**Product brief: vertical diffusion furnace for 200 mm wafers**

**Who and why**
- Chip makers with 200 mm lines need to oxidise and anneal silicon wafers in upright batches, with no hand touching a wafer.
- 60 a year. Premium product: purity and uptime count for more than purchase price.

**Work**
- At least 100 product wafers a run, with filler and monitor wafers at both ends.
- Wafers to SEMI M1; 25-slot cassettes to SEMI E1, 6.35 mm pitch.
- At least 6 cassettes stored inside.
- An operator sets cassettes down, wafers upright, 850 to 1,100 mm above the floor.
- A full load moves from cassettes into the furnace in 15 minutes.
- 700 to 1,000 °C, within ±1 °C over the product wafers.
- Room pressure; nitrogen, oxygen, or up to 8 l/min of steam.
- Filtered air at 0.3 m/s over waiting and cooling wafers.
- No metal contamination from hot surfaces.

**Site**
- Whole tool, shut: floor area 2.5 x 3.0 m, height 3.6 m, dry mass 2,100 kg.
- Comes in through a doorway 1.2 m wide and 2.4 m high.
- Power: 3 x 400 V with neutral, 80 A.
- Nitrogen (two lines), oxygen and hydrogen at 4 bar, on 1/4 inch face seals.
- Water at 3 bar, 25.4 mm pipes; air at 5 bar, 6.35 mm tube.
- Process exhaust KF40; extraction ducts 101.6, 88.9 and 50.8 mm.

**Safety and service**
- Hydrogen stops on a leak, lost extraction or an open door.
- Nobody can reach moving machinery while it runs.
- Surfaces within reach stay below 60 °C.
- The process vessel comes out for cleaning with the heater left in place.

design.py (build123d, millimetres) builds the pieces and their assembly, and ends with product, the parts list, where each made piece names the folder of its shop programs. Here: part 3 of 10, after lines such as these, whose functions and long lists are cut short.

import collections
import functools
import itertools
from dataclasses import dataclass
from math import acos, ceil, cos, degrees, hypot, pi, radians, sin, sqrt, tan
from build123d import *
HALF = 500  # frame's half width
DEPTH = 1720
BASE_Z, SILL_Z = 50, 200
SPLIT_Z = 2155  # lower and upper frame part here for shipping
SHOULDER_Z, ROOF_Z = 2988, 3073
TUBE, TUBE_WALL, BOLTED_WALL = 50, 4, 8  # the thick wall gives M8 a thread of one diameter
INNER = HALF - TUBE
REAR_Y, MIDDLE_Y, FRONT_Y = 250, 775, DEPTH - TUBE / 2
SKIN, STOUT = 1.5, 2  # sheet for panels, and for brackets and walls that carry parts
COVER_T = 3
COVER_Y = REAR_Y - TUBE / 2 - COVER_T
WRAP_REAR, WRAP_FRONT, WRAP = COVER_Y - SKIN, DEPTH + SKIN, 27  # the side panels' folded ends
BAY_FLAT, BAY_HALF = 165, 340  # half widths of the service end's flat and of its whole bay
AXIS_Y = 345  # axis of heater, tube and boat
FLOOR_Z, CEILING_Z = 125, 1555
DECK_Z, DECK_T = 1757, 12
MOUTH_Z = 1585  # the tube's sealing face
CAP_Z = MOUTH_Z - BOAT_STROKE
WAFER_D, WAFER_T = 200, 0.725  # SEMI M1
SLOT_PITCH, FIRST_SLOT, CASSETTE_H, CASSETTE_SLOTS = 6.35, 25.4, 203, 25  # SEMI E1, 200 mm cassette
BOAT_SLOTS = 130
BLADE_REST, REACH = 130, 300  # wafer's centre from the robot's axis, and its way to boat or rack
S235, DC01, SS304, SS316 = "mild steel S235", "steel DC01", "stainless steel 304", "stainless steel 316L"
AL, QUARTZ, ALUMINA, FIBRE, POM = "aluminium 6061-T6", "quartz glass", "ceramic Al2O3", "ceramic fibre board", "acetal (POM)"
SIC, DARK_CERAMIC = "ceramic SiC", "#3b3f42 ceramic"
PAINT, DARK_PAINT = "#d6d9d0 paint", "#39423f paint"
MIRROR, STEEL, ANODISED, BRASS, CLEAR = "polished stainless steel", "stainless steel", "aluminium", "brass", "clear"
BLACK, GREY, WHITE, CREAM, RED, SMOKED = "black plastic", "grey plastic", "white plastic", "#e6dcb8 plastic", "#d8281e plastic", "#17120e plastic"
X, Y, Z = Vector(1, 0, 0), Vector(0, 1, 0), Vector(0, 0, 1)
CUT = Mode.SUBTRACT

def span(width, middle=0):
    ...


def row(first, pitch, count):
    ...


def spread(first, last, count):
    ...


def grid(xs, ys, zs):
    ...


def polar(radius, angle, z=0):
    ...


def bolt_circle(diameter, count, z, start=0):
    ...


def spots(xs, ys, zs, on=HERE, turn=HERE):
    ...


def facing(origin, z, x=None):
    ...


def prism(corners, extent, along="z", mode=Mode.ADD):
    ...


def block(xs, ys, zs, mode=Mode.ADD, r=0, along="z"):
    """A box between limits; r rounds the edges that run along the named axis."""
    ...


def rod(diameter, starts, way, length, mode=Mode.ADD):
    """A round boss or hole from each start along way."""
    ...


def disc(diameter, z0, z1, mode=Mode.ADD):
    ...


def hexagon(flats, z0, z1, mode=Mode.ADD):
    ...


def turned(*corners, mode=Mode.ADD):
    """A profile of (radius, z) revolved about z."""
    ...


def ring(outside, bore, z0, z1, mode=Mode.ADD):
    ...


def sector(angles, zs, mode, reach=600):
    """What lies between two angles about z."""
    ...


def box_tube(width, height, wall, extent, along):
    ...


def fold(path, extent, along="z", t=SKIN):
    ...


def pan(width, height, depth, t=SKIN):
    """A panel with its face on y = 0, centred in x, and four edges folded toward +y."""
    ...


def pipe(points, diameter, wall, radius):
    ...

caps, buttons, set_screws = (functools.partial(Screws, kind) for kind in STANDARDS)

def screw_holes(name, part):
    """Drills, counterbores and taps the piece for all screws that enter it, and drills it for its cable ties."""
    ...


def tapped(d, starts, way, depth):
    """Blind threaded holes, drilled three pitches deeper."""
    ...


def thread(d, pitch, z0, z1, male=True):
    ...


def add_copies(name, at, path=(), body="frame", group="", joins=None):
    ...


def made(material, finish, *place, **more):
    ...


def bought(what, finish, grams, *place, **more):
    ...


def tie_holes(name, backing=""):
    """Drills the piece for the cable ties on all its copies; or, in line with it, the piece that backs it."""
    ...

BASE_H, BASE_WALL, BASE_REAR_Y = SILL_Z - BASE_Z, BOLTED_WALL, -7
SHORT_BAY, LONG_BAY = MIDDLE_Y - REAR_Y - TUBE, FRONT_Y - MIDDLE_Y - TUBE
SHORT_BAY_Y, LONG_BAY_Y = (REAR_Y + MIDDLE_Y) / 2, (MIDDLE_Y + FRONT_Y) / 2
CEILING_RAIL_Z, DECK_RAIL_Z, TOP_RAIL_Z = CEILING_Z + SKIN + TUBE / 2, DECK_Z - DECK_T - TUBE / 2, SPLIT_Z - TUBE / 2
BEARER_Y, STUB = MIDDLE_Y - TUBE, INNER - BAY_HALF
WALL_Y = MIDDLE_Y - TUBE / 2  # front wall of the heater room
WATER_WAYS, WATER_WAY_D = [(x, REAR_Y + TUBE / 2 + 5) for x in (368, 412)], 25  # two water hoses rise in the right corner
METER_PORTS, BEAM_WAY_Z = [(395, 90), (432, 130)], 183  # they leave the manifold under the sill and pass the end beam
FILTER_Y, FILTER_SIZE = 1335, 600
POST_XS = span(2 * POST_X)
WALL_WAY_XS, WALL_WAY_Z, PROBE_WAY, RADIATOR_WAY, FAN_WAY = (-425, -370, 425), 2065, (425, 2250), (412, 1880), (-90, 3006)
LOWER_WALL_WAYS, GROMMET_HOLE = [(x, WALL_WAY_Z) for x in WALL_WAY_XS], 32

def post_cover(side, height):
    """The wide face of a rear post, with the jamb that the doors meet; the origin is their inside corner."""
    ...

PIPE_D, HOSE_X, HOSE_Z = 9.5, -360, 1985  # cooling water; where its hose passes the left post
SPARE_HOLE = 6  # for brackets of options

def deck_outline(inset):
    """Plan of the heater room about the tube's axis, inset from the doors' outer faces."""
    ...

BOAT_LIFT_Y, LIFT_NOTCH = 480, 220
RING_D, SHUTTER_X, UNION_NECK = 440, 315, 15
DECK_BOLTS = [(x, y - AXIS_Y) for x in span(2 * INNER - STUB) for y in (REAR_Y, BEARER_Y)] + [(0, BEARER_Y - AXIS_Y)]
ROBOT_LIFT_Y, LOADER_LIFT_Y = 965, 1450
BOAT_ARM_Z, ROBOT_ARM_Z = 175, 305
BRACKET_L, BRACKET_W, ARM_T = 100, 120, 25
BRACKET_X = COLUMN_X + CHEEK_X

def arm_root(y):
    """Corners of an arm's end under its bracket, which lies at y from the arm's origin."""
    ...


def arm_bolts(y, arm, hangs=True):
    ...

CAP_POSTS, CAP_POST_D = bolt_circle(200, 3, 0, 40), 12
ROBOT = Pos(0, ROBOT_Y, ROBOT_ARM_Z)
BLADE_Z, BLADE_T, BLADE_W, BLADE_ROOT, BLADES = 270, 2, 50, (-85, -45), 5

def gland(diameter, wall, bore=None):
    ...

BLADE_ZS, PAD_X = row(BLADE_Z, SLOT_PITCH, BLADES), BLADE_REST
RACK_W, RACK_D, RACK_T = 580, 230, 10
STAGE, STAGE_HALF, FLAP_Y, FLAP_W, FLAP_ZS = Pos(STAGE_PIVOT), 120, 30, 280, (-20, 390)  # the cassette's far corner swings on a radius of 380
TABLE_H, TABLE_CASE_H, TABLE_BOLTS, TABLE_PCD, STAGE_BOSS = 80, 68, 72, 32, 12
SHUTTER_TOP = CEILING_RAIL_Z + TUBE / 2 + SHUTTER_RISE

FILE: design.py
@made(
    AL, ANODISED, STAGE * Pos(0, FLAP_Y, 0), Y * 20, "stage",
    screws=buttons(4, 10, grid(span(2 * STAGE_HALF + RACK_T), COVER_T, (40, 180)), -Y, ["Driven cheek", "Idle cheek"]),
)
def make_stage_flap():
    with BuildPart() as part:
        block(span(FLAP_W), (0, COVER_T), FLAP_ZS, r=5, along="y")
        screw_holes("Stage flap", part)
    return part.part


# ---- Heater deck and scavenger ----

FURNACE = Pos(0, AXIS_Y, 0)
SCAVENGER_D, SCAVENGER_Z, SCAVENGER_FLOOR_T = 560, 1603, 3
SCAVENGER_H = DECK_Z - DECK_T - SCAVENGER_Z - SCAVENGER_FLOOR_T
STAY_PCD, STAY_ANGLE, THROAT_D, THROAT_BORE = 414, 12, 370, 320
PORT_HEIGHT, EXHAUST_ANGLE, INLET_ANGLES = 1675, -45, (-120, -150)
DUCT_D, INLET_D = 70, 24
HATCH_ARC, HATCH_H, HATCH_LAP, STEAM_WAY = 30, 110, 10, 28  # a hand reaches the steam joint through this opening, 145 wide
# The scavenger draws on the tube's mouth through these holes in its floor and in the flange ring
DRAW_HOLE, DRAW_HOLES = 14, [spot for k, spot in enumerate(bolt_circle(STAY_PCD, 20, 0, STAY_ANGLE)) if k % 5]
PROFILE_ANGLE, PROFILE_WAY = 45, (350, BEARER_Y - TUBE / 2 - 5)


def radial(angle, z=PORT_HEIGHT):
    """On the tube's axis, with z pointing outward and x up."""
    return FURNACE * facing((0, 0, z), polar(1, angle), Z)


@made(
    S235, "nickel", FURNACE * Pos(0, 0, DECK_Z), Z * 50, group="deck",
    screws=[
        caps(8, 30, [(x, y, 0) for x, y in DECK_BOLTS], -Z, ["Deck stub", "Deck bearer"]),
        caps(6, 20, bolt_circle(STAY_PCD, 4, -6.5, STAY_ANGLE), -Z, "Stay", sunk=6.5),
    ],
)
def make_heater_deck():
    """Plated, as paint would not bear the heat at its bore."""
    with BuildPart() as part:
        prism(deck_outline(20), (-DECK_T, 0))
        disc(THROAT_D, -DECK_T, 0, CUT)
        rod(PIPE_D + 4, (HOSE_X, 0, 0), -Z, DECK_T, CUT)
        rod(40, Vector(PROFILE_WAY) - Y * AXIS_Y, -Z, DECK_T, CUT)
        block((-INNER, BRACKET_X), span(LIFT_NOTCH, BOAT_LIFT_Y - AXIS_Y), (-DECK_T, 0), CUT)
        rod(WATER_WAY_D, [(x, y - AXIS_Y, 0) for x, y in WATER_WAYS], -Z, DECK_T, CUT)
        screw_holes("Heater deck", part)
    return part.part


@made(SS304, STEEL, [FURNACE * Pos(spot) for spot in bolt_circle(STAY_PCD, 4, SCAVENGER_Z + SCAVENGER_FLOOR_T, STAY_ANGLE)], Z * -50, group="deck")
def make_stay():
    with BuildPart() as part:
        disc(18, 0, SCAVENGER_H)
        screw_holes("Stay", part)
    return part.part


@made(SS304, MIRROR, FURNACE * Pos(0, 0, SCAVENGER_Z + SCAVENGER_FLOOR_T), Z * -200, group="deck")
def make_scavenger_shell():
    ports = PORT_HEIGHT - SCAVENGER_Z - SCAVENGER_FLOOR_T
    with BuildPart() as part:
        ring(SCAVENGER_D, SCAVENGER_D - 2 * SKIN, 0, SCAVENGER_H)
        for angle, diameter in zip((EXHAUST_ANGLE, INLET_ANGLES[0], PROFILE_ANGLE), (DUCT_D + 1, INLET_D, INLET_D)):
            rod(diameter, (0, 0, ports), polar(1, angle), SCAVENGER_D, CUT)
        sector(span(HATCH_ARC, INLET_ANGLES[1]), span(HATCH_H, ports), CUT)
        screw_holes("Scavenger shell", part)
    return part.part


@made(SS304, MIRROR, FURNACE * Pos(0, 0, SCAVENGER_Z), Z * -50, group="deck", joins={"weld": ["Scavenger shell", "Stay"]})
def make_scavenger_floor():
    with BuildPart() as part:
        ring(SCAVENGER_D, 350, 0, SCAVENGER_FLOOR_T)
        rod(DRAW_HOLE, DRAW_HOLES, Z, SCAVENGER_FLOOR_T, CUT)
        screw_holes("Scavenger floor", part)
    return part.part


# ---- Heater: five wire coils in ceramic combs and fibre rings; all inside the jacket ----

HEATER = FURNACE * Pos(0, 0, DECK_Z) * Rot(0, 0, 90)  # its terminals lie along its x
HEATER_D, HEATER_H = 550, 1250
LINING_D, LINING_BORE = HEATER_D - 2 * SKIN, 380
FIBRE_D = LINING_D - 0.5
ZONES, ZONE_H, ZONE_Z = 5, 215, 73
COIL_R, COIL_WIRE, COIL_PITCH, COIL_TURNS, COIL_Z, LEG_BEND, LEG_R = 179, 8, 19, 10, 12.5, 16, 215
TERMINAL_D, TERMINAL_R, CLAMP_R = 14, 197, 303
COMB_ANGLES, COMB_RS, COMB_T, COIL_GROWN_R = row(15, 30, 12), (169, 200), 12, COIL_R + 7
SEAM_W, PROBE_Z = 56, 112
TURN_ZS = [z for foot in row(0, ZONE_H, ZONES) for z in row(foot, COIL_PITCH, COIL_TURNS)]
ZONE_SEATS = spots(0, 0, row(ZONE_Z, ZONE_H, ZONES), HEATER)
LEGS = [(-LEG_BEND, COIL_Z), (LEG_BEND, COIL_Z + COIL_TURNS * COIL_PITCH)]
PLUG_Z = ZONE_Z + ZONES * ZONE_H
SHIELD_D, SHIELD_H, SHIELD_ANGLE, SHIELD_ARC = 600, 560, 145, 104


@made("kanthal FeCrAl", "#55504a steel", ZONE_SEATS, Z * 50, group="heater")
def make_heating_coil():
    """0.33 ohm: 7 kW at 48 V."""
    turn = Edge.make_helix(COIL_PITCH, COIL_PITCH * COIL_TURNS, COIL_R, (0, 0, COIL_Z))
    wire = Face(Wire.make_circle(COIL_WIRE / 2))
    with BuildPart() as part:
        sweep(Plane(turn @ 0, z_dir=turn % 0) * wire, turn, is_frenet=True)
        for end, onward, (y, z) in zip((turn @ 0, turn @ 1), (-(turn % 0), turn % 1), LEGS):
            knee, pull = Vector(COIL_R + LEG_BEND, y, z), 0.55 * LEG_BEND
            leg = Wire([Edge.make_bezier(end, end + onward * pull, knee - X * pull, knee), Edge.make_line(knee, (LEG_R, y, z))])
            sweep(Plane(end, z_dir=onward) * wire, leg)
    return part.part


@made(
    ALUMINA, "white ceramic",
    [
        ZONE_SEATS[0] * Rot(0, 0, angle) * Pos(0, 0, COIL_Z + COIL_PITCH * angle / 360 + z) * Rot(turn, 0, 0)
        for angle in COMB_ANGLES
        for z, turn in ((0, 0), (TURN_ZS[-1], 180))
    ],
    X * 40, group="heater", joins={"glue": "Insulation ring"},
)
def make_coil_comb():
    """Two make a row, end to end. Its slots let the coils grow by 3.2 when hot, and by 2% more with age."""
    zs = TURN_ZS[: len(TURN_ZS) // 2]
    with BuildPart() as part:
        block(COMB_RS, span(COMB_T), (-10, zs[-1] + 8.5))
        rod(COIL_WIRE + 0.6, grid(COIL_GROWN_R, -COMB_T / 2, zs), Y, COMB_T, CUT)
        with Locations(*grid(COIL_GROWN_R - 10, 0, zs)):
            Box(20, COMB_T, COIL_WIRE + 0.4, mode=CUT)
    return part.part


@made(FIBRE, "#efe9dc ceramic", ZONE_SEATS, Z * 1100, group="heater", joins={"glue": "Insulation ring"})
def make_insulation_ring():
    with BuildPart() as part:
        ring(FIBRE_D, LINING_BORE, 0, ZONE_H)
        with PolarLocations(COMB_RS[1] - 10, len(COMB_ANGLES), COMB_ANGLES[0]), Locations((0, 0, ZONE_H / 2)):
            Box(20, COMB_T + 0.2, ZONE_H, mode=CUT)
        block((0, HEATER_D), span(SEAM_W), (0, ZONE_H), CUT)
        rod(7, (0, 0, PROBE_Z), -Y, HEATER_D, CUT)
    return part.part


@made(FIBRE, "#efe9dc ceramic", HEATER, Z * -50, group="heater", joins={"glue": "Insulation ring"})
def make_throat_ring():
    """Its spigot lines the bores of flange and deck."""
    bore, spigot, outside = THROAT_BORE / 2, THROAT_D / 2 - 1, FIBRE_D / 2
    with BuildPart() as part:
        turned((bore, -DECK_T), (spigot, -DECK_T), (spigot, 6), (259, 6), (259, 25), (outside, 25), (outside, ZONE_Z), (bore, ZONE_Z))
    return part.part


@made(FIBRE, "#efe9dc ceramic", HEATER * Pos(0, 0, PLUG_Z), Z * 50, group="heater", joins={"glue": "Insulation ring"})
def make_top_plug():
    with BuildPart() as part:
        disc(FIBRE_D, 0, HEATER_H - PLUG_Z - 10)
    return part.part


@made(SS304, STEEL, HEATER, Z * -50, group="heater", screws=caps(8, 30, [polar(291, SHIELD_ANGLE + turn, 5) for turn in (-120, -60, 60, 120)], -Z, "Heater deck"))
def make_heater_flange():
    with BuildPart() as part:
        turned((THROAT_D / 2, 0), (305, 0), (305, 5), (LINING_D / 2, 5), (LINING_D / 2, 25), (260, 25), (260, 5), (THROAT_D / 2, 5))
        screw_holes("Heater flange", part)
    return part.part


@made(
    SS304, MIRROR, HEATER, Z * 1300, group="heater",
    screws=[
        buttons(4, 10, [polar(HEATER_D / 2, angle, z)], -Vector(polar(1, angle)), into)
        for z, into in ((15, "Heater flange"), (HEATER_H - 5, "Heater lid"))
        for angle in (20, 180, 340)
    ],
)
def make_heater_jacket():
    """Rolled, and left open where the terminals come through."""
    with BuildPart() as part:
        ring(HEATER_D, LINING_D, 5, HEATER_H + 3)
        block((0, HEATER_D), span(SEAM_W + 2), (0, HEATER_H + 3), CUT)
        rod(10, grid(0, 0, row(ZONE_Z + PROBE_Z, ZONE_H, ZONES)), -Y, HEATER_D, CUT)
        screw_holes("Heater jacket", part)
    return part.part


@made(AL, ANODISED, HEATER * Pos(0, 0, HEATER_H), Z * 50, group="heater")
def make_heater_lid():
    with BuildPart() as part:
        disc(LINING_D - 1, -10, 0)
        rod(10, bolt_circle(440, 3, 0), -Z, 10, CUT)  # M10 for lifting eyes
        screw_holes("Heater lid", part)
    return part.part


@made(SS304, MIRROR, HEATER * Pos(0, 0, 5) * Rot(0, 0, SHIELD_ANGLE - 180), X * -100, group="heater", joins={"weld": "Heater flange"})
def make_heater_shield():
    """Stands off the hot jacket where the door leaves it open; the roof fans draw room air up both its faces."""
    with BuildPart() as part:
        ring(SHIELD_D, SHIELD_D - 2 * SKIN, 0, SHIELD_H)
        sector(span(SHIELD_ARC, 180), (0, SHIELD_H), Mode.INTERSECT)
        for middle in spread(148, 212, 3):
            sector(span(26, middle), (8, 23), CUT)
    return part.part


@made(FIBRE, "#efe9dc ceramic", ZONE_SEATS[0], X * 160, group="heater", joins={"glue": "Insulation ring"})
def make_terminal_block():
    """Shuts the rings' seam; the terminal rods are cemented in."""
    with BuildPart() as part:
        block((LINING_BORE / 2 + 12, HEATER_D / 2), span(SEAM_W), (0.5, ZONES * ZONE_H - 0.5))
        rod(TERMINAL_D, [(0, y, foot + z) for foot in row(0, ZONE_H, ZONES) for y, z in LEGS], X, HEATER_D, CUT)
    return part.part


@bought(
    "heater terminal 200 A: FeCrAl steel rod 14 with a welding socket for 8 wire, finned clamp and M8 stud", "nickel", 330,
    [at * facing((CLAMP_R, y, z), X, Y * (y / LEG_BEND)) for at in ZONE_SEATS for y, z in LEGS], Z * 130, group="heater",
    joins={"weld": "Heating coil", "glue": "Terminal block"},
)
def make_terminal_clamp():
    """The rod makes a third of the wire's heat, and the fins keep the cable's lug at 150 C at full current."""
    with BuildPart() as part:
        disc(TERMINAL_D - 0.1, TERMINAL_R - CLAMP_R, 0)
        disc(COIL_WIRE + 0.2, TERMINAL_R - CLAMP_R, LEG_R - CLAMP_R, CUT)
        block((-9, 34), span(16), (0, 18), r=2)
        for x in row(-6, 9, 5):
            block(span(2, x), span(110), (0, 12))
        rod(8, (22, 0, 18), Z, 16)
    return part.part


@bought(
    "duplex type R thermocouple, 6 x 115 alumina sheath, with panel clamp", "white ceramic", 45,
    [at * facing((0, -HEATER_D / 2, PROBE_Z), -Y) for at in ZONE_SEATS], Z * 130, group="heater",
    joins={"clamp": "Heater jacket"},
)
def make_thermocouple():
    with BuildPart() as part:
        turned((0, -115), (3, -115), (3, -1.3), (5, -1.3), (5, 0), (10, 0), (10, 26), (0, 26))
    return part.part


# ---- Upper frame, welded aside and bolted on ----

UPPER_SILL_Z, ROOF_RAIL_Z = SPLIT_Z + TUBE / 2, ROOF_Z - TUBE / 2
UPPER_POSTS = ["Shoulder post", "Roof post"]
DRIVE_TIE_Y = 1420
FITTING_SPOTS = grid((385, 428), 0, 2240)
BOX_SENSOR_X, BOX_SENSOR_ZS, BOX_SENSOR_WAY = -425, (2935, 2860), 36  # the gas box's hydrogen sensor and suction switch are plugged from behind


def sill_bolts(ys, into):
    """They drop through the tube's top wall and bear on its lower one."""
    return caps(8, 30, grid(0, ys, TUBE_WALL - TUBE / 2), -Z, into, sunk=TUBE - TUBE_WALL)


@made(S235, PAINT, spots(POST_XS, REAR_Y, SPLIT_Z), Z * 50, group="upper frame")
def make_shoulder_post():
    with BuildPart() as part:
        box_tube(TUBE, TUBE, TUBE_WALL, (0, SHOULDER_Z - SPLIT_Z), "z")
        screw_holes("Shoulder post", part)
    return part.part


@made(
    S235, PAINT, spots(POST_XS, SHORT_BAY_Y, UPPER_SILL_Z), Z * -60, group="upper frame",
    screws=sill_bolts(-120, "Short top rail"),
    joins={"weld": UPPER_POSTS},
)
def make_short_sill_rail():
    with BuildPart() as part:
        box_tube(TUBE, TUBE, TUBE_WALL, span(SHORT_BAY), "y")
        screw_holes("Short sill rail", part)
    return part.part


@made(S235, PAINT, spots(POST_XS, (MIDDLE_Y, FRONT_Y), SPLIT_Z), Z * 60, group="upper frame")
def make_roof_post():
    with BuildPart() as part:
        box_tube(TUBE, TUBE, TUBE_WALL, (0, ROOF_Z - SPLIT_Z), "z")
        screw_holes("Roof post", part)
    return part.part


@made(
    S235, PAINT, spots(POST_XS, LONG_BAY_Y, UPPER_SILL_Z), Z * -60, group="upper frame",
    screws=sill_bolts(span(640), "Long top rail"),
    joins={"weld": UPPER_POSTS},
)
def make_long_sill_rail():
    with BuildPart() as part:
        box_tube(TUBE, TUBE, TUBE_WALL, span(LONG_BAY), "y")
        screw_holes("Long sill rail", part)
    return part.part


add_copies("Short top rail", spots(POST_XS, SHORT_BAY_Y, SHOULDER_Z - TUBE / 2), Z * 200, group="upper frame", joins={"weld": UPPER_POSTS})
add_copies("Long top rail", spots(POST_XS, LONG_BAY_Y, ROOF_RAIL_Z), Z * 60, group="upper frame", joins={"weld": UPPER_POSTS})
UPPER_TIE_YS = MIDDLE_Y, DRIVE_TIE_Y, FRONT_Y
add_copies("Floor beam", spots(0, UPPER_TIE_YS, UPPER_SILL_Z), Z * -60, group="upper frame", joins={"weld": ["Roof post", "Long sill rail"]})
add_copies("Top tie", spots(0, UPPER_TIE_YS, ROOF_RAIL_Z), Z * 60, group="upper frame", joins={"weld": ["Roof post", "Long top rail"]})


@made(DC01, PAINT, Pos(-BAY_HALF, COVER_Y, SPLIT_Z + 1), Y * -50, group="upper frame", joins={"weld": "Shoulder post"})
def make_upper_left_cover():
    with BuildPart() as part:
        post_cover(-1, SHOULDER_Z - SPLIT_Z - 1)
        rod(BOX_SENSOR_WAY, [(BOX_SENSOR_X + BAY_HALF, 0, z - SPLIT_Z - 1) for z in BOX_SENSOR_ZS], Y, COVER_T, CUT)
        screw_holes("Upper left cover", part)
    return part.part


@made(DC01, PAINT, Pos(BAY_HALF, COVER_Y, SPLIT_Z + 1), Y * -50, group="upper frame", joins={"weld": "Shoulder post"})
def make_upper_right_cover():
    with BuildPart() as part:
        post_cover(1, SHOULDER_Z - SPLIT_Z - 1)
        rod(12, [(x - BAY_HALF, 0, z - SPLIT_Z - 1) for x, _, z in FITTING_SPOTS], Y, COVER_T, CUT)
        rod(SPARE_HOLE, grid(span(40, 412 - BAY_HALF), 0, span(36, 2826 - SPLIT_Z)), Y, COVER_T, CUT)
        screw_holes("Upper right cover", part)
    return part.part


@made(
    DC01, PAINT, [Pos(0, (WRAP_REAR + WALL_Y - 2) / 2, SHOULDER_Z) * Rot(0, 0, turn) for turn in (0, 180)], Z * 20, group="upper frame",
    joins={"weld": "Short top rail"},
)
def make_shoulder():
    with BuildPart() as part:
        block((JAMB_X + 0.5, HALF + SKIN), span(WALL_Y - 2 - WRAP_REAR), (0, SKIN))
    return part.part


TRUNK_GLAND_D, TRUNK_Y, PAIR_PITCH, PAIR_R = 50, 1640, 30, 12  # the heater's five pairs of cables lie side by side, next to the control trunk
PAIR_YS, PAIR_HIGH_ZS, PAIR_LOW_ZS = row(TRUNK_Y - 55, -PAIR_PITCH, ZONES), row(2860, PAIR_PITCH, ZONES), row(2270, PAIR_PITCH, ZONES)
WEB_ARM_Z, DRIP_TRAY_W = PAIR_LOW_ZS[-1] + 25, 850


@made(DC01, PAINT, Pos(-PAIR_R, DRIVE_TIE_Y - TUBE / 2, 0), [X * 400, Z * 950], group="upper frame", joins={"weld": ["Floor beam", "Top tie"]})
def make_cable_web():
    """Carries the heater's cables down from the roof and across to the wall."""
    foot, head, arm, reach = SPLIT_Z + 10, ROOF_Z - 10, WEB_ARM_Z, MIDDLE_Y + TUBE - DRIVE_TIE_Y
    with BuildPart() as part:
        prism([(0, foot, 3), (0, head, 3), (-175, head, 3), (-175, arm, 20), (reach, arm, 3), (reach, foot, 3)], (-COVER_T, 0), "x")
        tie_holes("Cable web")
    return part.part


@made(DC01, PAINT, facing((0, DEPTH, ROOF_Z), -Y, X), Y * 50, group="upper frame", joins={"weld": "Long top rail"})
def make_cable_tray():
    with BuildPart() as part:
        pan(2 * HALF, DEPTH - DRIVE_TIE_Y - 6, 12)
        rod(TRUNK_GLAND_D, (0, 0, DEPTH - TRUNK_Y), Y, SKIN, CUT)
        block(span(PAIR_PITCH), (0, SKIN), span(ZONES * PAIR_PITCH, DEPTH - PAIR_YS[2]), CUT, r=3, along="y")
        screw_holes("Cable tray", part)
    return part.part


@made(
    DC01, PAINT, facing((DRIP_TRAY_W / 2 - INNER, WALL_Y + 122, WEB_ARM_Z), -Y, X), [Z * -100, Y * 700], group="upper frame",
    joins={"weld": ["Roof post", "Cable web"]},
)
def make_drip_tray():
    """Lies under the radiator and its hose ends; the corners are welded shut."""
    with BuildPart() as part:
        pan(DRIP_TRAY_W, 120, 25)
    return part.part



TUBE_BORE, TUBE_OUTSIDE, TUBE_H, FLANGE_D, FLANGE_T = 270, 280, 1220, 370, 15  # standing on the lowered cap, the tube passes under the door's head
MOUTH = FURNACE * Pos(0, 0, MOUTH_Z)
STUB_R, STUB_D, RISER_D, RISER_TOP_R = 172, 30, 10, 40
RING_Z, RING_BORE, WATER_ANGLES = CEILING_Z + 1, 346, (180, -140)
GASKET_T, GASKET_GAP = 2, 1.6  # squeezed by a fifth when the ring is bolted home
CHANNEL_R, CHANNEL_W, CHANNEL_DEPTH, CHANNEL_RUN_ON = 187.5, 15, 18, 15
CAP_D, CAP_T, CAP_RECESS, CAP_COVER_D, SEAL_D, SEAL_CORD = 336, 25, 3, 264, 300, 5
CAP_CHANNEL_R, CAP_CHANNEL_W, CAP_CHANNEL_DEPTH, CAP_LID_DS, CAP_PORT_ANGLES = 151, 14, 17, (326, 278), (193, -153)  # the water runs 4 under the seal
CAP_CHANNEL_ARC = (CAP_PORT_ANGLES[1] - 3, CAP_PORT_ANGLES[0] + 3)
CAP_PORTS, LID_T = [polar(CAP_CHANNEL_R, angle) for angle in CAP_PORT_ANGLES], 8
DOVETAIL = (-2.2, 0), (-4, -4, 0.5), (4, -4, 0.5), (2.2, 0)  # holds the ring and lets it be squeezed by a fifth
PEDESTAL_D, PEDESTAL_H, PLATE_T, QUARTZ_ROD = 236, 300, 8, 16
BOAT_D, BOAT_H, BOAT_ROD_R, BOAT_ROD_ANGLES, SLOT_R, BOAT_FIRST_SLOT = 230, 890, 105, (0, -60, -120, 180), 101.5, 50
BOAT_Z, BOAT_ROD_W, BOAT_SLOT_W = CAP_Z + PEDESTAL_H, 12, 3.5
CAP_SPIGOT, BOAT_PIN_H, KEY_PIN_AT = 30, 12, (0, 100)  # centre the pedestal, and turn the boat's open side to the robot
PEDESTAL_RODS, BOAT_PINS = bolt_circle(170, 4, 0, 45), bolt_circle(120, 2, 0)
QUARTZ_WALL, STUB_WALL, RISER_WALL = (TUBE_OUTSIDE - TUBE_BORE) / 2, 3, 1.5
PROFILE_STUB_D, SHEATH_D, SHEATH_R, SHEATH_H, SHEATH_TAIL = 15, 6, 126, 1140, 28
POCKET_D, POCKET_ZS, POCKET_AT = 12, (TUBE_H - 36, TUBE_H + 20), polar(SHEATH_R, PROFILE_ANGLE - EXHAUST_ANGLE)[:2]  # holds the sheath's tip
TUBE_STUBS = (X, STUB_D, STUB_WALL), (Vector(polar(1, PROFILE_ANGLE - EXHAUST_ANGLE)), PROFILE_STUB_D, RISER_WALL)
EXHAUST_BALL_R, EXHAUST_BALL_AT = 20, STUB_R - 15  # the exhaust stub ends in a ground ball
TUBE_SHAPE = [(0, 0), (FLANGE_D / 2, 0), (FLANGE_D / 2, FLANGE_T), (TUBE_OUTSIDE / 2, FLANGE_T, 5), (TUBE_OUTSIDE / 2, TUBE_H, 50), (0, TUBE_H)]
TUBE_ROOM = [(0, -1), (TUBE_BORE / 2, -1), (TUBE_BORE / 2, TUBE_H - QUARTZ_WALL, 45), (0, TUBE_H - QUARTZ_WALL)]

@made(QUARTZ, CLEAR, MOUTH * Rot(0, 0, EXHAUST_ANGLE), Z * 50, group="tube")
def make_process_tube():
    with BuildPart() as part:
        turned(*TUBE_SHAPE)
        with Locations((EXHAUST_BALL_AT, 0, PORT_HEIGHT - MOUTH_Z)):
            Sphere(EXHAUST_BALL_R, rotation=(0, 90, 0))
        rod(STUB_D, (STUB_R, 0, PORT_HEIGHT - MOUTH_Z), X, EXHAUST_BALL_R, CUT)
        for (way, diameter, wall), length in zip(TUBE_STUBS, (EXHAUST_BALL_AT, STUB_R)):
            rod(diameter, (0, 0, PORT_HEIGHT - MOUTH_Z), way, length)
            rod(diameter - 2 * wall, (0, 0, PORT_HEIGHT - MOUTH_Z), way, STUB_R, CUT)
        rod(POCKET_D, (*POCKET_AT, POCKET_ZS[0]), Z, POCKET_ZS[1] - POCKET_ZS[0])
        rod(POCKET_D - 2 * RISER_WALL, (*POCKET_AT, POCKET_ZS[0]), Z, POCKET_ZS[1] - POCKET_ZS[0] - RISER_WALL, CUT)
        turned(*TUBE_ROOM, mode=CUT)
        rod(RISER_D, [polar(RISER_TOP_R, angle - EXHAUST_ANGLE, TUBE_H) for angle in INLET_ANGLES], -Z, QUARTZ_WALL, CUT)
    return part.part


RISER_BEND, RISER_R = 16, (TUBE_OUTSIDE + RISER_D) / 2 + 0.1
RISER_PATH = [
    (r, 0, z)
    for r, z in ((STUB_R, PORT_HEIGHT - MOUTH_Z), (RISER_R, PORT_HEIGHT - MOUTH_Z), (RISER_R, TUBE_H + 17), (RISER_TOP_R, TUBE_H + 17), (RISER_TOP_R, TUBE_H - 10))
]


@made(QUARTZ, CLEAR, [MOUTH * Rot(0, 0, angle) for angle in INLET_ANGLES], [Z * 15, X * 150], group="tube", joins={"weld": "Process tube"})
def make_gas_riser():
    with BuildPart() as part:
        pipe(RISER_PATH, RISER_D, RISER_WALL, RISER_BEND)
    return part.part


@bought(
    "heater collar 20 x 80: silica wool in silica cloth, with tie cords", "#efe9dc plastic", 220, FURNACE * Pos(0, 0, DECK_Z - DECK_T), Z * 1150,
    group="tube", joins={"tie": "Process tube"}, material="felt",
)
def make_throat_collar():
    """Rises with the tube, and shuts the heater's foot against radiation and the scavenger's draught."""
    with BuildPart() as part:
        turned((TUBE_OUTSIDE / 2, 0), (THROAT_BORE / 2, 0), (THROAT_BORE / 2, 80, 8), (TUBE_OUTSIDE / 2, 80))
        rod(RISER_D + 1, [polar(RISER_R, angle) for angle in INLET_ANGLES], Z, 80, CUT)
    return part.part


@made("PTFE", WHITE, MOUTH * Pos(0, 0, FLANGE_T), Z * 1350, group="tube")
def make_flange_cushion():
    with BuildPart() as part:
        ring(FLANGE_D + 1, 350, 0, SCAVENGER_Z - MOUTH_Z - FLANGE_T)
    return part.part


@made(
    SS316, MIRROR, FURNACE * Pos(0, 0, RING_Z), Z * 50, group="ring",
    screws=caps(8, 60, bolt_circle(STAY_PCD, 4, 9, STAY_ANGLE), Z, "Stay", "Scavenger floor", 9),
)
def make_flange_ring():
    """Carries the tube; water runs in the groove under its seat."""
    seat, top = MOUTH_Z - GASKET_GAP - RING_Z, SCAVENGER_Z - RING_Z
    with BuildPart() as part:
        turned((RING_BORE / 2, 0), (RING_D / 2, 0), (RING_D / 2, top), (FLANGE_D / 2 + 1, top), (FLANGE_D / 2 + 1, seat), (RING_BORE / 2, seat))
        with BuildSketch():  # a dam stays between inlet and outlet
            with BuildLine(mode=Mode.PRIVATE) as centre:
                CenterArc((0, 0), CHANNEL_R, WATER_ANGLES[1] - CHANNEL_RUN_ON, WATER_ANGLES[0] - WATER_ANGLES[1] + 2 * CHANNEL_RUN_ON)
            SlotArc(centre.edge(), CHANNEL_W)
        extrude(amount=CHANNEL_DEPTH, mode=CUT)
        ring(394, 356, 0, 3, CUT)
        rod(DRAW_HOLE, DRAW_HOLES, Z, top, CUT)
        for angle in WATER_ANGLES:
            rod(10, polar(190, angle, 12), polar(1, angle), 40, CUT)
        screw_holes("Flange ring", part)
    return part.part


@made(SS316, MIRROR, FURNACE * Pos(0, 0, RING_Z), Z * -30, group="ring", joins={"weld": "Flange ring"})
def make_channel_lid():
    with BuildPart() as part:
        ring(393.8, 356.2, 0, 3)
    return part.part


@made("silicone", "#a8452f plastic", MOUTH * Pos(0, 0, -GASKET_GAP), Z * 40, group="ring")
def make_flange_gasket():
    with BuildPart() as part:
        ring(FLANGE_D + 1, RING_BORE + 4, 0, GASKET_T)
    return part.part


@bought(
    "compression fitting M10 x 1, with insert for 9.5 hose", STEEL, 18, [radial(angle, RING_Z + 12) * Pos(0, 0, RING_D / 2) for angle in WATER_ANGLES], Z * 50,
    threads=[thread(10, 1, 0, -8)],
)
def make_ring_fitting():
    with BuildPart() as part:
        disc(10, -8, 0)
        hexagon(14, 0, 8)
        disc(14, 8, 24)
        disc(5.5, -8, 24, CUT)
        ring(PIPE_D, 6.5, 12, 24, CUT)
    return part.part


@bought(
    f"profile thermocouple type R, five junctions in a quartz sheath 6 x {SHEATH_H}", CLEAR, 70, radial(PROFILE_ANGLE), [X * -1300, Z * -100]
)
def make_profile_thermocouple():
    """Measures each zone inside the tube, beside the boat"""
    with BuildPart() as part:
        with BuildLine() as centre:
            FilletPolyline((0, 0, STUB_R + SHEATH_TAIL), (0, 0, SHEATH_R), (SHEATH_H, 0, SHEATH_R), radius=8)
        with BuildSketch(Plane.XY.offset(STUB_R + SHEATH_TAIL)) as section:
            Circle(SHEATH_D / 2)
        sweep(section.sketch, centre.wire())
    return part.part


# Only quartz meets the hot stubs. It leads out to the scavenger's shell, 140 from the tube, where the PFA fittings stay under 100 C.
SHELL_AT, PORT_SOCKET, PORT_PLAY = SCAVENGER_D / 2 - STUB_R, 9, 0.1
SLEEVE_L, UNION_L = SHELL_AT + 4, SHELL_AT + 17
SLEEVE_D, SLEEVE_BORE = PROFILE_STUB_D + 4, 8
SLEEVE_SOCKETS = (PROFILE_STUB_D + PORT_PLAY, (-PORT_SOCKET, 0)), (RISER_D + PORT_PLAY, (SLEEVE_L - PORT_SOCKET, SLEEVE_L))


def inlet_fitting():
    mouth, bore, body = SHELL_AT - 8, SLEEVE_D / 2, INLET_D / 2
    turned((bore, mouth), (body, mouth), (body, SHELL_AT), (15, SHELL_AT), (15, UNION_L), (0, UNION_L), (0, SLEEVE_L), (bore, SLEEVE_L))


@made(QUARTZ, "white ceramic", radial(PROFILE_ANGLE) * Pos(0, 0, STUB_R), Z * 150)
def make_port_sleeve():
    """One end's ground socket goes over the profile stub, the other's over the spare riser."""
    with BuildPart() as part:
        ring(SLEEVE_D, SLEEVE_BORE, -PORT_SOCKET, SLEEVE_L)
        for diameter, zs in SLEEVE_SOCKETS:
            disc(diameter, *zs, CUT)
    return part.part


@bought(
    "PFA thermocouple gland 19, with O-ring, clamp nut, ten contacts on an alumina stem, and lead", WHITE, 50,
    radial(PROFILE_ANGLE) * Pos(0, 0, STUB_R), Z * 150, joins={"crimp": ["Port sleeve", "Profile thermocouple"], "clamp": "Scavenger shell"},
)
def make_profile_gland():
    with BuildPart() as part:
        inlet_fitting()
        disc(SLEEVE_BORE - 0.4, SHEATH_TAIL - 10, SLEEVE_L)
        disc(SHEATH_D, 0, SHEATH_TAIL, CUT)
    return part.part


SHUTTER_Z, SHUTTER_D, SHUTTER_T = SHUTTER_TOP - TABLE_H, 360, 6


@made(
    SS304, MIRROR, Pos(SHUTTER_X, AXIS_Y, SHUTTER_Z), Z * -20, "shutter",
    screws=caps(4, 16, bolt_circle(TABLE_PCD, 4, -SHUTTER_T, 45), Z, "Rotary table"), group="shutter",
)
def make_shutter_arm():
    with BuildPart() as part:
        block((-SHUTTER_X - 30, 30), span(60), (-SHUTTER_T, 0), r=25)
        screw_holes("Shutter arm", part)
    return part.part


@made(SS316, MIRROR, FURNACE * Pos(0, 0, SHUTTER_Z), Z * 20, "shutter", group="shutter", joins={"weld": "Shutter arm"})
def make_shutter():
    with BuildPart() as part:
        disc(SHUTTER_D, 0, 5)
    return part.part


@made(SS316, MIRROR, FURNACE * Pos(0, 0, CAP_Z), Z * 30, "boat", group="cap")
def make_seal_cap():
    with BuildPart() as part:
        disc(CAP_D, -CAP_T, 0)
        ring(CAP_COVER_D + 1, CAP_SPIGOT - 0.3, -CAP_RECESS, 0, CUT)
        rod(QUARTZ_ROD + 0.5, (*KEY_PIN_AT, -CAP_RECESS), -Z, BOAT_PIN_H + 1, CUT)
        turned(*[((SEAL_D + SEAL_CORD) / 2 + u, *rest) for u, *rest in DOVETAIL], mode=CUT)
        with BuildSketch(Plane.XY.offset(-CAP_T)):  # a dam stays between inlet and outlet
            with BuildLine(mode=Mode.PRIVATE) as centre:
                CenterArc((0, 0), CAP_CHANNEL_R, CAP_CHANNEL_ARC[0], CAP_CHANNEL_ARC[1] - CAP_CHANNEL_ARC[0])
            SlotArc(centre.edge(), CAP_CHANNEL_W)
        extrude(amount=CAP_CHANNEL_DEPTH, mode=CUT)
        ring(*CAP_LID_DS, -CAP_T, LID_T - CAP_T, CUT)
        tapped(10, [(x, y, -CAP_T) for x, y, _ in CAP_POSTS], Z, 13)
    return part.part


@made(SS316, MIRROR, FURNACE * Pos(0, 0, CAP_Z - CAP_T), Z * -30, "boat", group="cap", joins={"weld": "Seal cap"})
def make_cap_lid():
    with BuildPart() as part:
        ring(CAP_LID_DS[0] - 0.2, CAP_LID_DS[1] + 0.2, 0, LID_T)
        rod(10, CAP_PORTS, Z, LID_T, CUT)
    return part.part


add_copies("Ring fitting", [FURNACE * facing((x, y, CAP_Z - CAP_T), -Z) for x, y, _ in CAP_PORTS], Z * 30, "boat", group="cap")
CAP_SPRING_WIRE, CAP_SPRING_D, CAP_SPRING_COILS, CAP_SPRING_FREE, CAP_SPRING_FITTED = 3.5, 22, 11, 82, CAP_Z - CAP_T - BOAT_ARM_Z


@made(SS304, STEEL, [FURNACE * Pos(x, y, BOAT_ARM_Z) for x, y, _ in CAP_POSTS], Z * -80, "boat", group="cap")
def make_cap_spring():
    """Three level the cap and limit the load on the quartz. Of their 3 x 310 N, 300 carry cap and full boat, and the rest squeezes the seal."""
    with BuildPart() as part:
        ring(CAP_SPRING_D, CAP_SPRING_D - 2 * CAP_SPRING_WIRE, 0, CAP_SPRING_FITTED)
    return part.part


@made(AL, ANODISED, Pos(0, AXIS_Y, BOAT_ARM_Z), Z * -40, "boat", group="cap", screws=arm_bolts(BOAT_LIFT_Y - AXIS_Y, "Boat arm"))
def make_boat_arm():
    with BuildPart() as part:
        prism([*arm_root(BOAT_LIFT_Y - AXIS_Y), (-40, -70), (40, 70)], (-ARM_T, 0))
        disc(232, -ARM_T, 0)
        fillet(part.edges().filter_by(Axis.Z).filter_by(lambda edge: edge.center().X < 0).sort_by_distance((0, 0, 0))[:2], 20)
        disc(110, -ARM_T, 0, CUT)
        rod(CAP_POST_D + 0.2, CAP_POSTS, -Z, ARM_T, CUT)  # play lets the cap tilt onto the flange
        screw_holes("Boat arm", part)
    return part.part


@bought(
    "guide stud 12 x 100, M10 x 11, with a self-locking adjusting collar M12 x 1", STEEL, 105,
    [FURNACE * Pos(x, y, CAP_Z - CAP_T) for x, y, _ in CAP_POSTS], Z * -100, "boat", group="cap",
    threads=[thread(10, 1.5, 0, 11)],
)
def make_cap_post():
    """The three collars are turned to plumb the boat."""
    head, r = BOAT_ARM_Z - ARM_T - CAP_Z + CAP_T, CAP_POST_D / 2 - 0.02
    with BuildPart() as part:
        turned((0, 11), (5, 11), (5, 0), (r, 0), (r, head), (9, head), (9, head - 9), (0, head - 9))
        hexagon(6, head - 9, head - 4, CUT)
    return part.part


@bought(
    f"hollow FKM sealing ring {SEAL_D} x {SEAL_CORD}, bore 3", "#7a4a48 plastic", 22, FURNACE * Pos(0, 0, CAP_Z - 4 + SEAL_CORD / 2), Z * 20, "boat",
    group="cap", material="rubber FKM",
)
def make_cap_seal():
    """Hollow, so that 0.6 N a millimetre, 570 N in all, squeezes it by a fifth; drawn solid"""
    with BuildPart() as part:
        Torus((SEAL_D + SEAL_CORD) / 2, SEAL_CORD / 2)
    return part.part


@made(QUARTZ, "white ceramic", FURNACE * Pos(0, 0, CAP_Z - CAP_RECESS), Z * 20, "boat", group="cap", joins={"rests": "Seal cap"})
def make_cap_cover():
    """Opaque quartz keeps the hot gas off the steel and shades the seal."""
    with BuildPart() as part:
        ring(CAP_COVER_D, PEDESTAL_D + 1, 0, PLATE_T)
    return part.part


@made(QUARTZ, "white ceramic", FURNACE * Pos(0, 0, CAP_Z - CAP_RECESS), Z * 20, "boat", group="pedestal", joins={"rests": "Seal cap"})
def make_pedestal_base():
    with BuildPart() as part:
        ring(PEDESTAL_D, CAP_SPIGOT, 0, PLATE_T)
    return part.part


@made(
    QUARTZ, CLEAR, [FURNACE * Pos(x, y, CAP_Z - CAP_RECESS + PLATE_T) for x, y, _ in PEDESTAL_RODS], Z * 20, "boat", group="pedestal",
    joins={"weld": ["Pedestal base", "Baffle", "Pedestal top"]},
)
def make_pedestal_rod():
    with BuildPart() as part:
        disc(QUARTZ_ROD, 0, PEDESTAL_H + CAP_RECESS - 2 * PLATE_T)
    return part.part


@made(QUARTZ, "white ceramic", spots(0, 0, row(CAP_Z + 60, 56, 4), FURNACE), Z * 300, "boat", group="pedestal")
def make_baffle():
    with BuildPart() as part:
        disc(BOAT_D, 0, 3)
        rod(QUARTZ_ROD + 0.2, PEDESTAL_RODS, Z, 3, CUT)
    return part.part


@made(QUARTZ, CLEAR, FURNACE * Pos(0, 0, BOAT_Z), Z * 20, "boat", group="pedestal")
def make_pedestal_top():
    with BuildPart() as part:
        disc(BOAT_D, -PLATE_T, 0)
    return part.part


@made(QUARTZ, CLEAR, [FURNACE * Pos(x, y, BOAT_Z) for x, y, _ in BOAT_PINS], Z * 20, "boat", group="pedestal", joins={"weld": "Pedestal top"})
def make_boat_pin():
    with BuildPart() as part:
        disc(QUARTZ_ROD, 0, BOAT_PIN_H)
    return part.part


add_copies("Boat pin", FURNACE * Pos(*KEY_PIN_AT, CAP_Z - CAP_RECESS - BOAT_PIN_H), Z * -20, "boat", "pedestal", {"weld": "Pedestal base"})


@made(SIC, DARK_CERAMIC, FURNACE * Pos(0, 0, BOAT_Z), Z * 20, "boat", group="boat", joins={"rests": "Pedestal top"})
def make_boat_plate():
    """Foot and top of the boat. One pin locates the foot. The other lies in a slot with 2.7 each way, for 1.2 of scatter in firing and 0.55 of growth at 1150 C."""
    with BuildPart() as part:
        disc(BOAT_D, 0, PLATE_T)
        rod(QUARTZ_ROD + 0.4, BOAT_PINS[0], Z, PLATE_T, CUT)
        with BuildSketch(), Locations(BOAT_PINS[1]):
            SlotCenterToCenter(5, QUARTZ_ROD + 0.4)
        extrude(amount=PLATE_T, mode=CUT)
    return part.part


@made(
    SIC, DARK_CERAMIC, [FURNACE * Rot(0, 0, angle) * Pos(BOAT_ROD_R, 0, BOAT_Z) for angle in BOAT_ROD_ANGLES], Z * 20, "boat", group="boat",
    joins={"glue": "Boat plate"},
)
def make_boat_rod():
    """Bonded to foot and top with carbide cement and fired again"""
    with BuildPart() as part:
        block(span(QUARTZ_ROD), span(BOAT_ROD_W), (PLATE_T, BOAT_H - PLATE_T))
        with Locations(*grid(SLOT_R - BOAT_ROD_R, 0, row(BOAT_FIRST_SLOT, SLOT_PITCH, BOAT_SLOTS))):
            Box(QUARTZ_ROD, BOAT_ROD_W, BOAT_SLOT_W, align=(Align.MAX, Align.CENTER, Align.MIN), mode=CUT)
    return part.part


add_copies("Boat plate", FURNACE * Pos(0, 0, BOAT_Z + BOAT_H - PLATE_T), Z * 20, "boat", group="boat")


# ---- What the furnace works on ----

BOAT_LOAD = 1


@bought(
    "silicon wafer 200 x 0.725, SEMI M1", "#4a5260 steel", 53,
    spots(
        0, 0, row(BOAT_Z + BOAT_FIRST_SLOT + (BOAT_SLOTS - BOAT_LOAD) * SLOT_PITCH, SLOT_PITCH, BOAT_LOAD), FURNACE
    ) + spots(BLADE_REST, 0, BLADE_ZS[-1] + BLADE_T, ROBOT, Rot(0, 0, -90)),
    Y * 100, ["boat"] * BOAT_LOAD + ["robot head"],
    joins={"rests": ["Boat rod", "Blade"]}, prop=True, group=["boat"] * BOAT_LOAD + [""],
)
def make_wafer():
    with BuildPart() as part:
        disc(WAFER_D, 0, WAFER_T)
        prism([(0, WAFER_D / 2 - 1), (2, WAFER_D / 2 + 1), (-2, WAFER_D / 2 + 1)], (0, WAFER_T), mode=CUT)
    return part.part


# ---- Filter deck, heater room wall, radiator, drives and roof ----

RADIATOR_Z, RADIATOR_W, RADIATOR_H = 2760, 600, 380
TIE_ZS = (UPPER_SILL_Z, ROOF_RAIL_Z)
WALL_SCREW_XS = span(800)
DRIVE_PLATE_T = 3
DRIVE_PLATE = facing((0, DRIVE_TIE_Y + TUBE / 2 + DRIVE_PLATE_T, 0), Y, -X)  # y is up and z stands out from the plate
ROOF_FAN_SPOTS = grid(span(260), 1000, 0)
RADIATOR_PORT_ZS = span(300)
FILTER_DECK_Z, DECK_NOTCHES = DECK_RAIL_Z + TUBE / 2, [(-1, y) for y in (775, ROBOT_LIFT_Y, 1075, LOADER_LIFT_Y, 1580)] + [(1, 1580)]


@made(SS304, MIRROR, Pos(0, 0, FILTER_DECK_Z), [Z * 20, Y * 1000])
def make_filter_deck():
    """Shuts the wafer space off from the loft, so that air enters it only through the filter. Cables pass in its notches."""
    rear, front = WALL_Y + 1, DEPTH - 1
    with BuildPart() as part:
        fold([(rear, 25), (rear, 0), (front, 0), (front, 25)], span(2 * INNER - 2), "x")
        block(span(FILTER_SIZE - 30), span(FILTER_SIZE - 30, FILTER_Y - 10), (0, SKIN), CUT, r=10)
        for side, y in DECK_NOTCHES:
            block(span(80, side * INNER), span(70, y), (0, 25), CUT, r=8)
        screw_holes("Filter deck", part)
    return part.part


@bought(
    "fan filter unit 600 x 600, ULPA, 230 V 110 W", ANODISED, 17000, Pos(0, FILTER_Y - 10, FILTER_DECK_Z + SKIN), [Z * 40, Y * 800],
    screws=buttons(5, 10, grid(0, span(FILTER_SIZE + 20), 3), -Z, "Cross rail", "Filter deck"),
)
def make_ceiling_filter():
    with BuildPart() as part:
        block(span(FILTER_SIZE), span(FILTER_SIZE + 44), (0, 3))
        block(span(FILTER_SIZE), span(FILTER_SIZE), (3, 170))
        ring(300, 280, 170, 195)
        screw_holes("Ceiling filter", part)
    return part.part


@made(DC01, PAINT, Pos(0, WALL_Y, 0), Z * 100, screws=buttons(4, 10, grid(WALL_SCREW_XS, -SKIN, TIE_ZS), Y, ["Floor beam", "Top tie"]))
def make_upper_heater_wall():
    with BuildPart() as part:
        block(span(2 * INNER - 4), (-SKIN, 0), (SPLIT_Z + 2, ROOF_Z))
        block(span(RADIATOR_W - 20), (-SKIN, 0), span(RADIATOR_H - 20, RADIATOR_Z), CUT, r=10, along="y")
        block(span(80), (-SKIN, 0), (PAIR_LOW_ZS[0] - 25, PAIR_LOW_ZS[-1] + 25), CUT, r=20, along="y")
        rod(GROMMET_HOLE, (PROBE_WAY[0], 0, PROBE_WAY[1]), -Y, SKIN, CUT)
        screw_holes("Upper heater wall", part)
    return part.part


@bought(
    "silicone grommet, bore 25, for a 32 hole in 1.5 sheet", "black rubber", 4, [facing((x, WALL_Y, z), -Y) for x, z in (*LOWER_WALL_WAYS, PROBE_WAY)],
    Z * 10, joins={"snap": ["Lower heater wall", "Upper heater wall"]}, material="silicone",
)
def make_grommet():
    bore, groove, lip, rise = 12.5, GROMMET_HOLE / 2, GROMMET_HOLE / 2 + 1.5, 4
    with BuildPart() as part:
        turned((bore, -rise, 1), (groove, -rise), (lip, 0), (groove, 0), (groove, SKIN), (lip + 2, SKIN), (lip + 2, SKIN + rise, 3), (bore, SKIN + rise, 1))
    return part.part


@bought(
    "gland M32 with clamp nut and an insert for two hoses", BLACK, 35, facing((RADIATOR_WAY[0], WALL_Y, RADIATOR_WAY[1]), Y), Z * 20,
    joins={"clamp": "Lower heater wall"},
)
def make_hose_gland():
    with BuildPart() as part:
        gland(GROMMET_HOLE, SKIN, 22)
    return part.part


@bought(
    "water-cooled finned coil 600 x 380 x 90, 8 kW", ANODISED, 11000, Pos(0, WALL_Y, RADIATOR_Z), Y * 100,
    screws=buttons(3, 8, grid(span(RADIATOR_W + 24), 2, span(RADIATOR_H - 60)), -Y, "Upper heater wall"),
)
def make_radiator():
    with BuildPart() as part:
        block(span(RADIATOR_W + 44), (0, 2), span(RADIATOR_H))
        block(span(RADIATOR_W), (2, 90), span(RADIATOR_H))
        with Locations(*grid(spread(-270, 270, 28), 45, 0)):
            Box(12, 90, RADIATOR_H - 40, mode=CUT)
        rod(16, grid(RADIATOR_W / 2, 50, RADIATOR_PORT_ZS), X, 40)
        screw_holes("Radiator", part)
    return part.part


@made(
    "galvanised steel DX51D", "zinc steel", DRIVE_PLATE, [Y * 100 + Z * 47, Z * 400],
    screws=buttons(5, 10, grid(WALL_SCREW_XS, TIE_ZS, 0), -Z, ["Floor beam", "Top tie"])
)
def make_drive_plate():
    with BuildPart() as part:
        block(span(840), (SPLIT_Z + 8, ROOF_Z - 8), (-DRIVE_PLATE_T, 0), r=5)
        block(span(60), (PAIR_HIGH_ZS[0] - 25, PAIR_HIGH_ZS[-1] + 35), (-DRIVE_PLATE_T, 0), CUT, r=20)
        rod(32, (-FAN_WAY[0], FAN_WAY[1], 0), -Z, DRIVE_PLATE_T, CUT)
        screw_holes("Drive plate", part)
    return part.part


@bought(
    "servo drive 200 to 240 V 400 W, with safe torque off", GREY, 1000, spots(row(300, -70, 5), 2310, 0, DRIVE_PLATE), Z * 100,
    screws=buttons(4, 10, grid(0, span(166), 4), -Z, "Drive plate"),
)
def make_servo_drive():
    with BuildPart() as part:
        block(span(45), span(180), (0, 4))
        block(span(45), span(150), (4, 150))
        for y in (-50, 0, 50):
            block(span(14, 8), span(36, y), (150, 158))
        screw_holes("Servo drive", part)
    return part.part


GUARD_SLOT = 6  # keeps a finger out, ISO 13857


def guard_slots(outside, inside, web):
    """Rings of slots between four spokes."""
    with BuildSketch(mode=Mode.PRIVATE) as slots:
        for radius in range(outside // 2, inside // 2, -GUARD_SLOT - web):
            Circle(radius)
            Circle(radius - GUARD_SLOT, mode=CUT)
        for turn in (45, -45):
            Rectangle(outside + 2, web, rotation=turn, mode=CUT)
    return slots.sketch


@made(DC01, PAINT, Pos(0, 0, ROOF_Z), Z * 50, screws=buttons(4, 10, grid(span(600), (MIDDLE_Y, DRIVE_TIE_Y - 10), SKIN), -Z, "Top tie"))
def make_roof():
    with BuildPart() as part:
        block(span(2 * HALF), (WALL_Y, DRIVE_TIE_Y + 5), (0, SKIN))
        for spot in ROOF_FAN_SPOTS:
            extrude(Pos(spot) * guard_slots(160, 76, 3), SKIN, dir=Z, mode=CUT)
        screw_holes("Roof", part)
    return part.part


def axial_fan(size, depth, flange=4):
    block(span(size), span(size), (0, flange), r=6)
    disc(size, flange, depth)
    ring(size - 5, 0.42 * size, 0, depth, CUT)
    with PolarLocations(0.34 * size, 7), Locations(Pos(0, 0, depth / 2) * Rot(35, 0, 0)):
        Box(0.28 * size, 0.2 * size, 1.5)


@bought(
    "axial fan 172 x 38, 230 V 30 W", BLACK, 520, [Pos(x, y, ROOF_Z) * Rot(180, 0, 0) for x, y, _ in ROOF_FAN_SPOTS], Z * 60,
    screws=buttons(4, 10, bolt_circle(212, 2, -SKIN, 45), Z, "Roof fan", "Roof"),
)
def make_roof_fan():
    with BuildPart() as part:
        axial_fan(172, 38, 7)
        screw_holes("Roof fan", part)
    return part.part


# ---- Water manifold, utility panel and sill ----

MANIFOLD_XS, MANIFOLD_YS, MANIFOLD_Z = (-449, 449), (70, 150), 152
SUPPLY, RETURN = (-370, 90), (-435, 130)  # the two risers on the left post, over the manifold's two bores
MAIN_XS, MAIN_D, MANIFOLD_BORE = (360, 428), 25.4, 22
HOSE_XS = [*row(-250, 55, 4), *row(40, 52, 5)]
UTILITY_Y, UTILITY_WINDOWS, UTILITY_WINDOW_ZS = BASE_REAR_Y - COVER_T, ((-302, -22), (4, 284)), (135, 192)
LEDGE_Z, LEDGE_Y = 80, -90
LOW_VALVE_Z, HIGH_VALVE_Z, SOCKET = 385, 1410, 15


@made(SS304, STEEL, Pos(0, 0, MANIFOLD_Z), Y * -100, screws=caps(6, 30, grid((-310, 310), MANIFOLD_YS[1] + 5, -30), Y, "Base end beam", sunk=5), group="manifold")
def make_water_manifold():
    """One bore feeds and one collects."""
    beam = REAR_Y - 1.5 * TUBE
    with BuildPart() as part:
        prism([(MANIFOLD_YS[0], -20), (MANIFOLD_YS[1], -20), (MANIFOLD_YS[1], -40), (beam, -40), (beam, 20), (MANIFOLD_YS[0], 20)], MANIFOLD_XS, "x")
        for (x, y), main, (radiator, _) in zip((SUPPLY, RETURN), MAIN_XS, METER_PORTS):
            rod(MANIFOLD_BORE, (MANIFOLD_XS[0], y, 0), X, radiator - MANIFOLD_XS[0] + 8, CUT)
            rod(10, (radiator, y, 0), Z, 20, CUT)
            rod(15, (main, MANIFOLD_YS[0], 0), Y, y - MANIFOLD_YS[0], CUT)
            rod(MAIN_D, (main, MANIFOLD_YS[0], 0), Y, 8, CUT)
            rod(7, (x, y, 0), Z, 20, CUT)
            rod(PIPE_D, (x, y, 12), Z, 8, CUT)
        rod(12, grid(HOSE_XS, MANIFOLD_YS[0], 0), Y, 20, CUT)
        screw_holes("Water manifold", part)
    return part.part


@made(SS304, STEEL, [facing((x, MANIFOLD_YS[0] + 8, MANIFOLD_Z), -Y) for x in MAIN_XS], Z * 30, joins={"weld": "Water manifold"}, group="manifold")
def make_water_main():
    with BuildPart() as part:
        ring(MAIN_D, MAIN_D - 3.2, 0, 190)
    return part.part


@made(SS316, MIRROR, [Pos(*spot, MANIFOLD_Z + 12) for spot in (SUPPLY, RETURN)], Z * 60, joins={"weld": "Water manifold"}, group="manifold")
def make_water_stub():
    with BuildPart() as part:
        ring(PIPE_D, PIPE_D - 2, 0, LOW_VALVE_Z - SOCKET - MANIFOLD_Z - 12)
    return part.part


@made(SS304, STEEL, [facing((MANIFOLD_XS[0], y, MANIFOLD_Z), X) for _, y in (SUPPLY, RETURN)], Z * -15, joins={"weld": "Water manifold"}, group="manifold")
def make_bore_plug():
    with BuildPart() as part:
        disc(MANIFOLD_BORE - 0.2, 0, 5)
    return part.part


ELBOW_H, ELBOW_L = BEAM_WAY_Z - MANIFOLD_Z - 20, 24


@bought(
    "push-in elbow M10 x 1 for 10 hose", BRASS, 30, [Pos(*spot, MANIFOLD_Z + 20) for spot in METER_PORTS], Z * 20, group="manifold",
    threads=[thread(10, 1, 0, -7)],
)
def make_hose_elbow():
    with BuildPart() as part:
        disc(10, -7, 0)
        hexagon(17, 0, ELBOW_H + 9)
        rod(16, (0, 0, ELBOW_H), Y, ELBOW_L)
        disc(7, -7, ELBOW_H + 4, CUT)
        rod(6.5, (0, 0, ELBOW_H), Y, ELBOW_L, CUT)
    return part.part


@made(DC01, PAINT, Pos(0, UTILITY_Y, 0), Y * -150, screws=buttons(5, 10, grid(POST_XS, 0, (115, 175)), Y, "Beam cap"))
def make_utility_panel():
    """Shuts the base's rear end and runs out into a drip ledge."""
    out = LEDGE_Y - UTILITY_Y
    with BuildPart() as part:
        fold([(0, SILL_Z), (0, LEDGE_Z), (out, LEDGE_Z), (out, BASE_Z)], span(2 * HALF), "x", COVER_T)
        for xs in UTILITY_WINDOWS:
            block(xs, (0, COVER_T), UTILITY_WINDOW_ZS, CUT, r=3, along="y")
        rod(MAIN_D + 8, grid(MAIN_XS, 0, MANIFOLD_Z), Y, COVER_T, CUT)
        screw_holes("Utility panel", part)
    return part.part


@bought(
    "silicone end cap for 25.4 tube", WHITE, 25, [facing((x, MANIFOLD_YS[0] + 8 - 190, MANIFOLD_Z), -Y) for x in MAIN_XS], Z * 40,
    joins={"press": "Water main"}, material="silicone",
)
def make_pipe_cap():
    """A dust cap; it comes off when the building's pipe goes on."""
    grip = MAIN_D / 2 - 0.15
    with BuildPart() as part:
        turned((grip, -22), (20, -22), (20, 8, 6), (0, 8), (0, 0), (grip, 0))
    return part.part
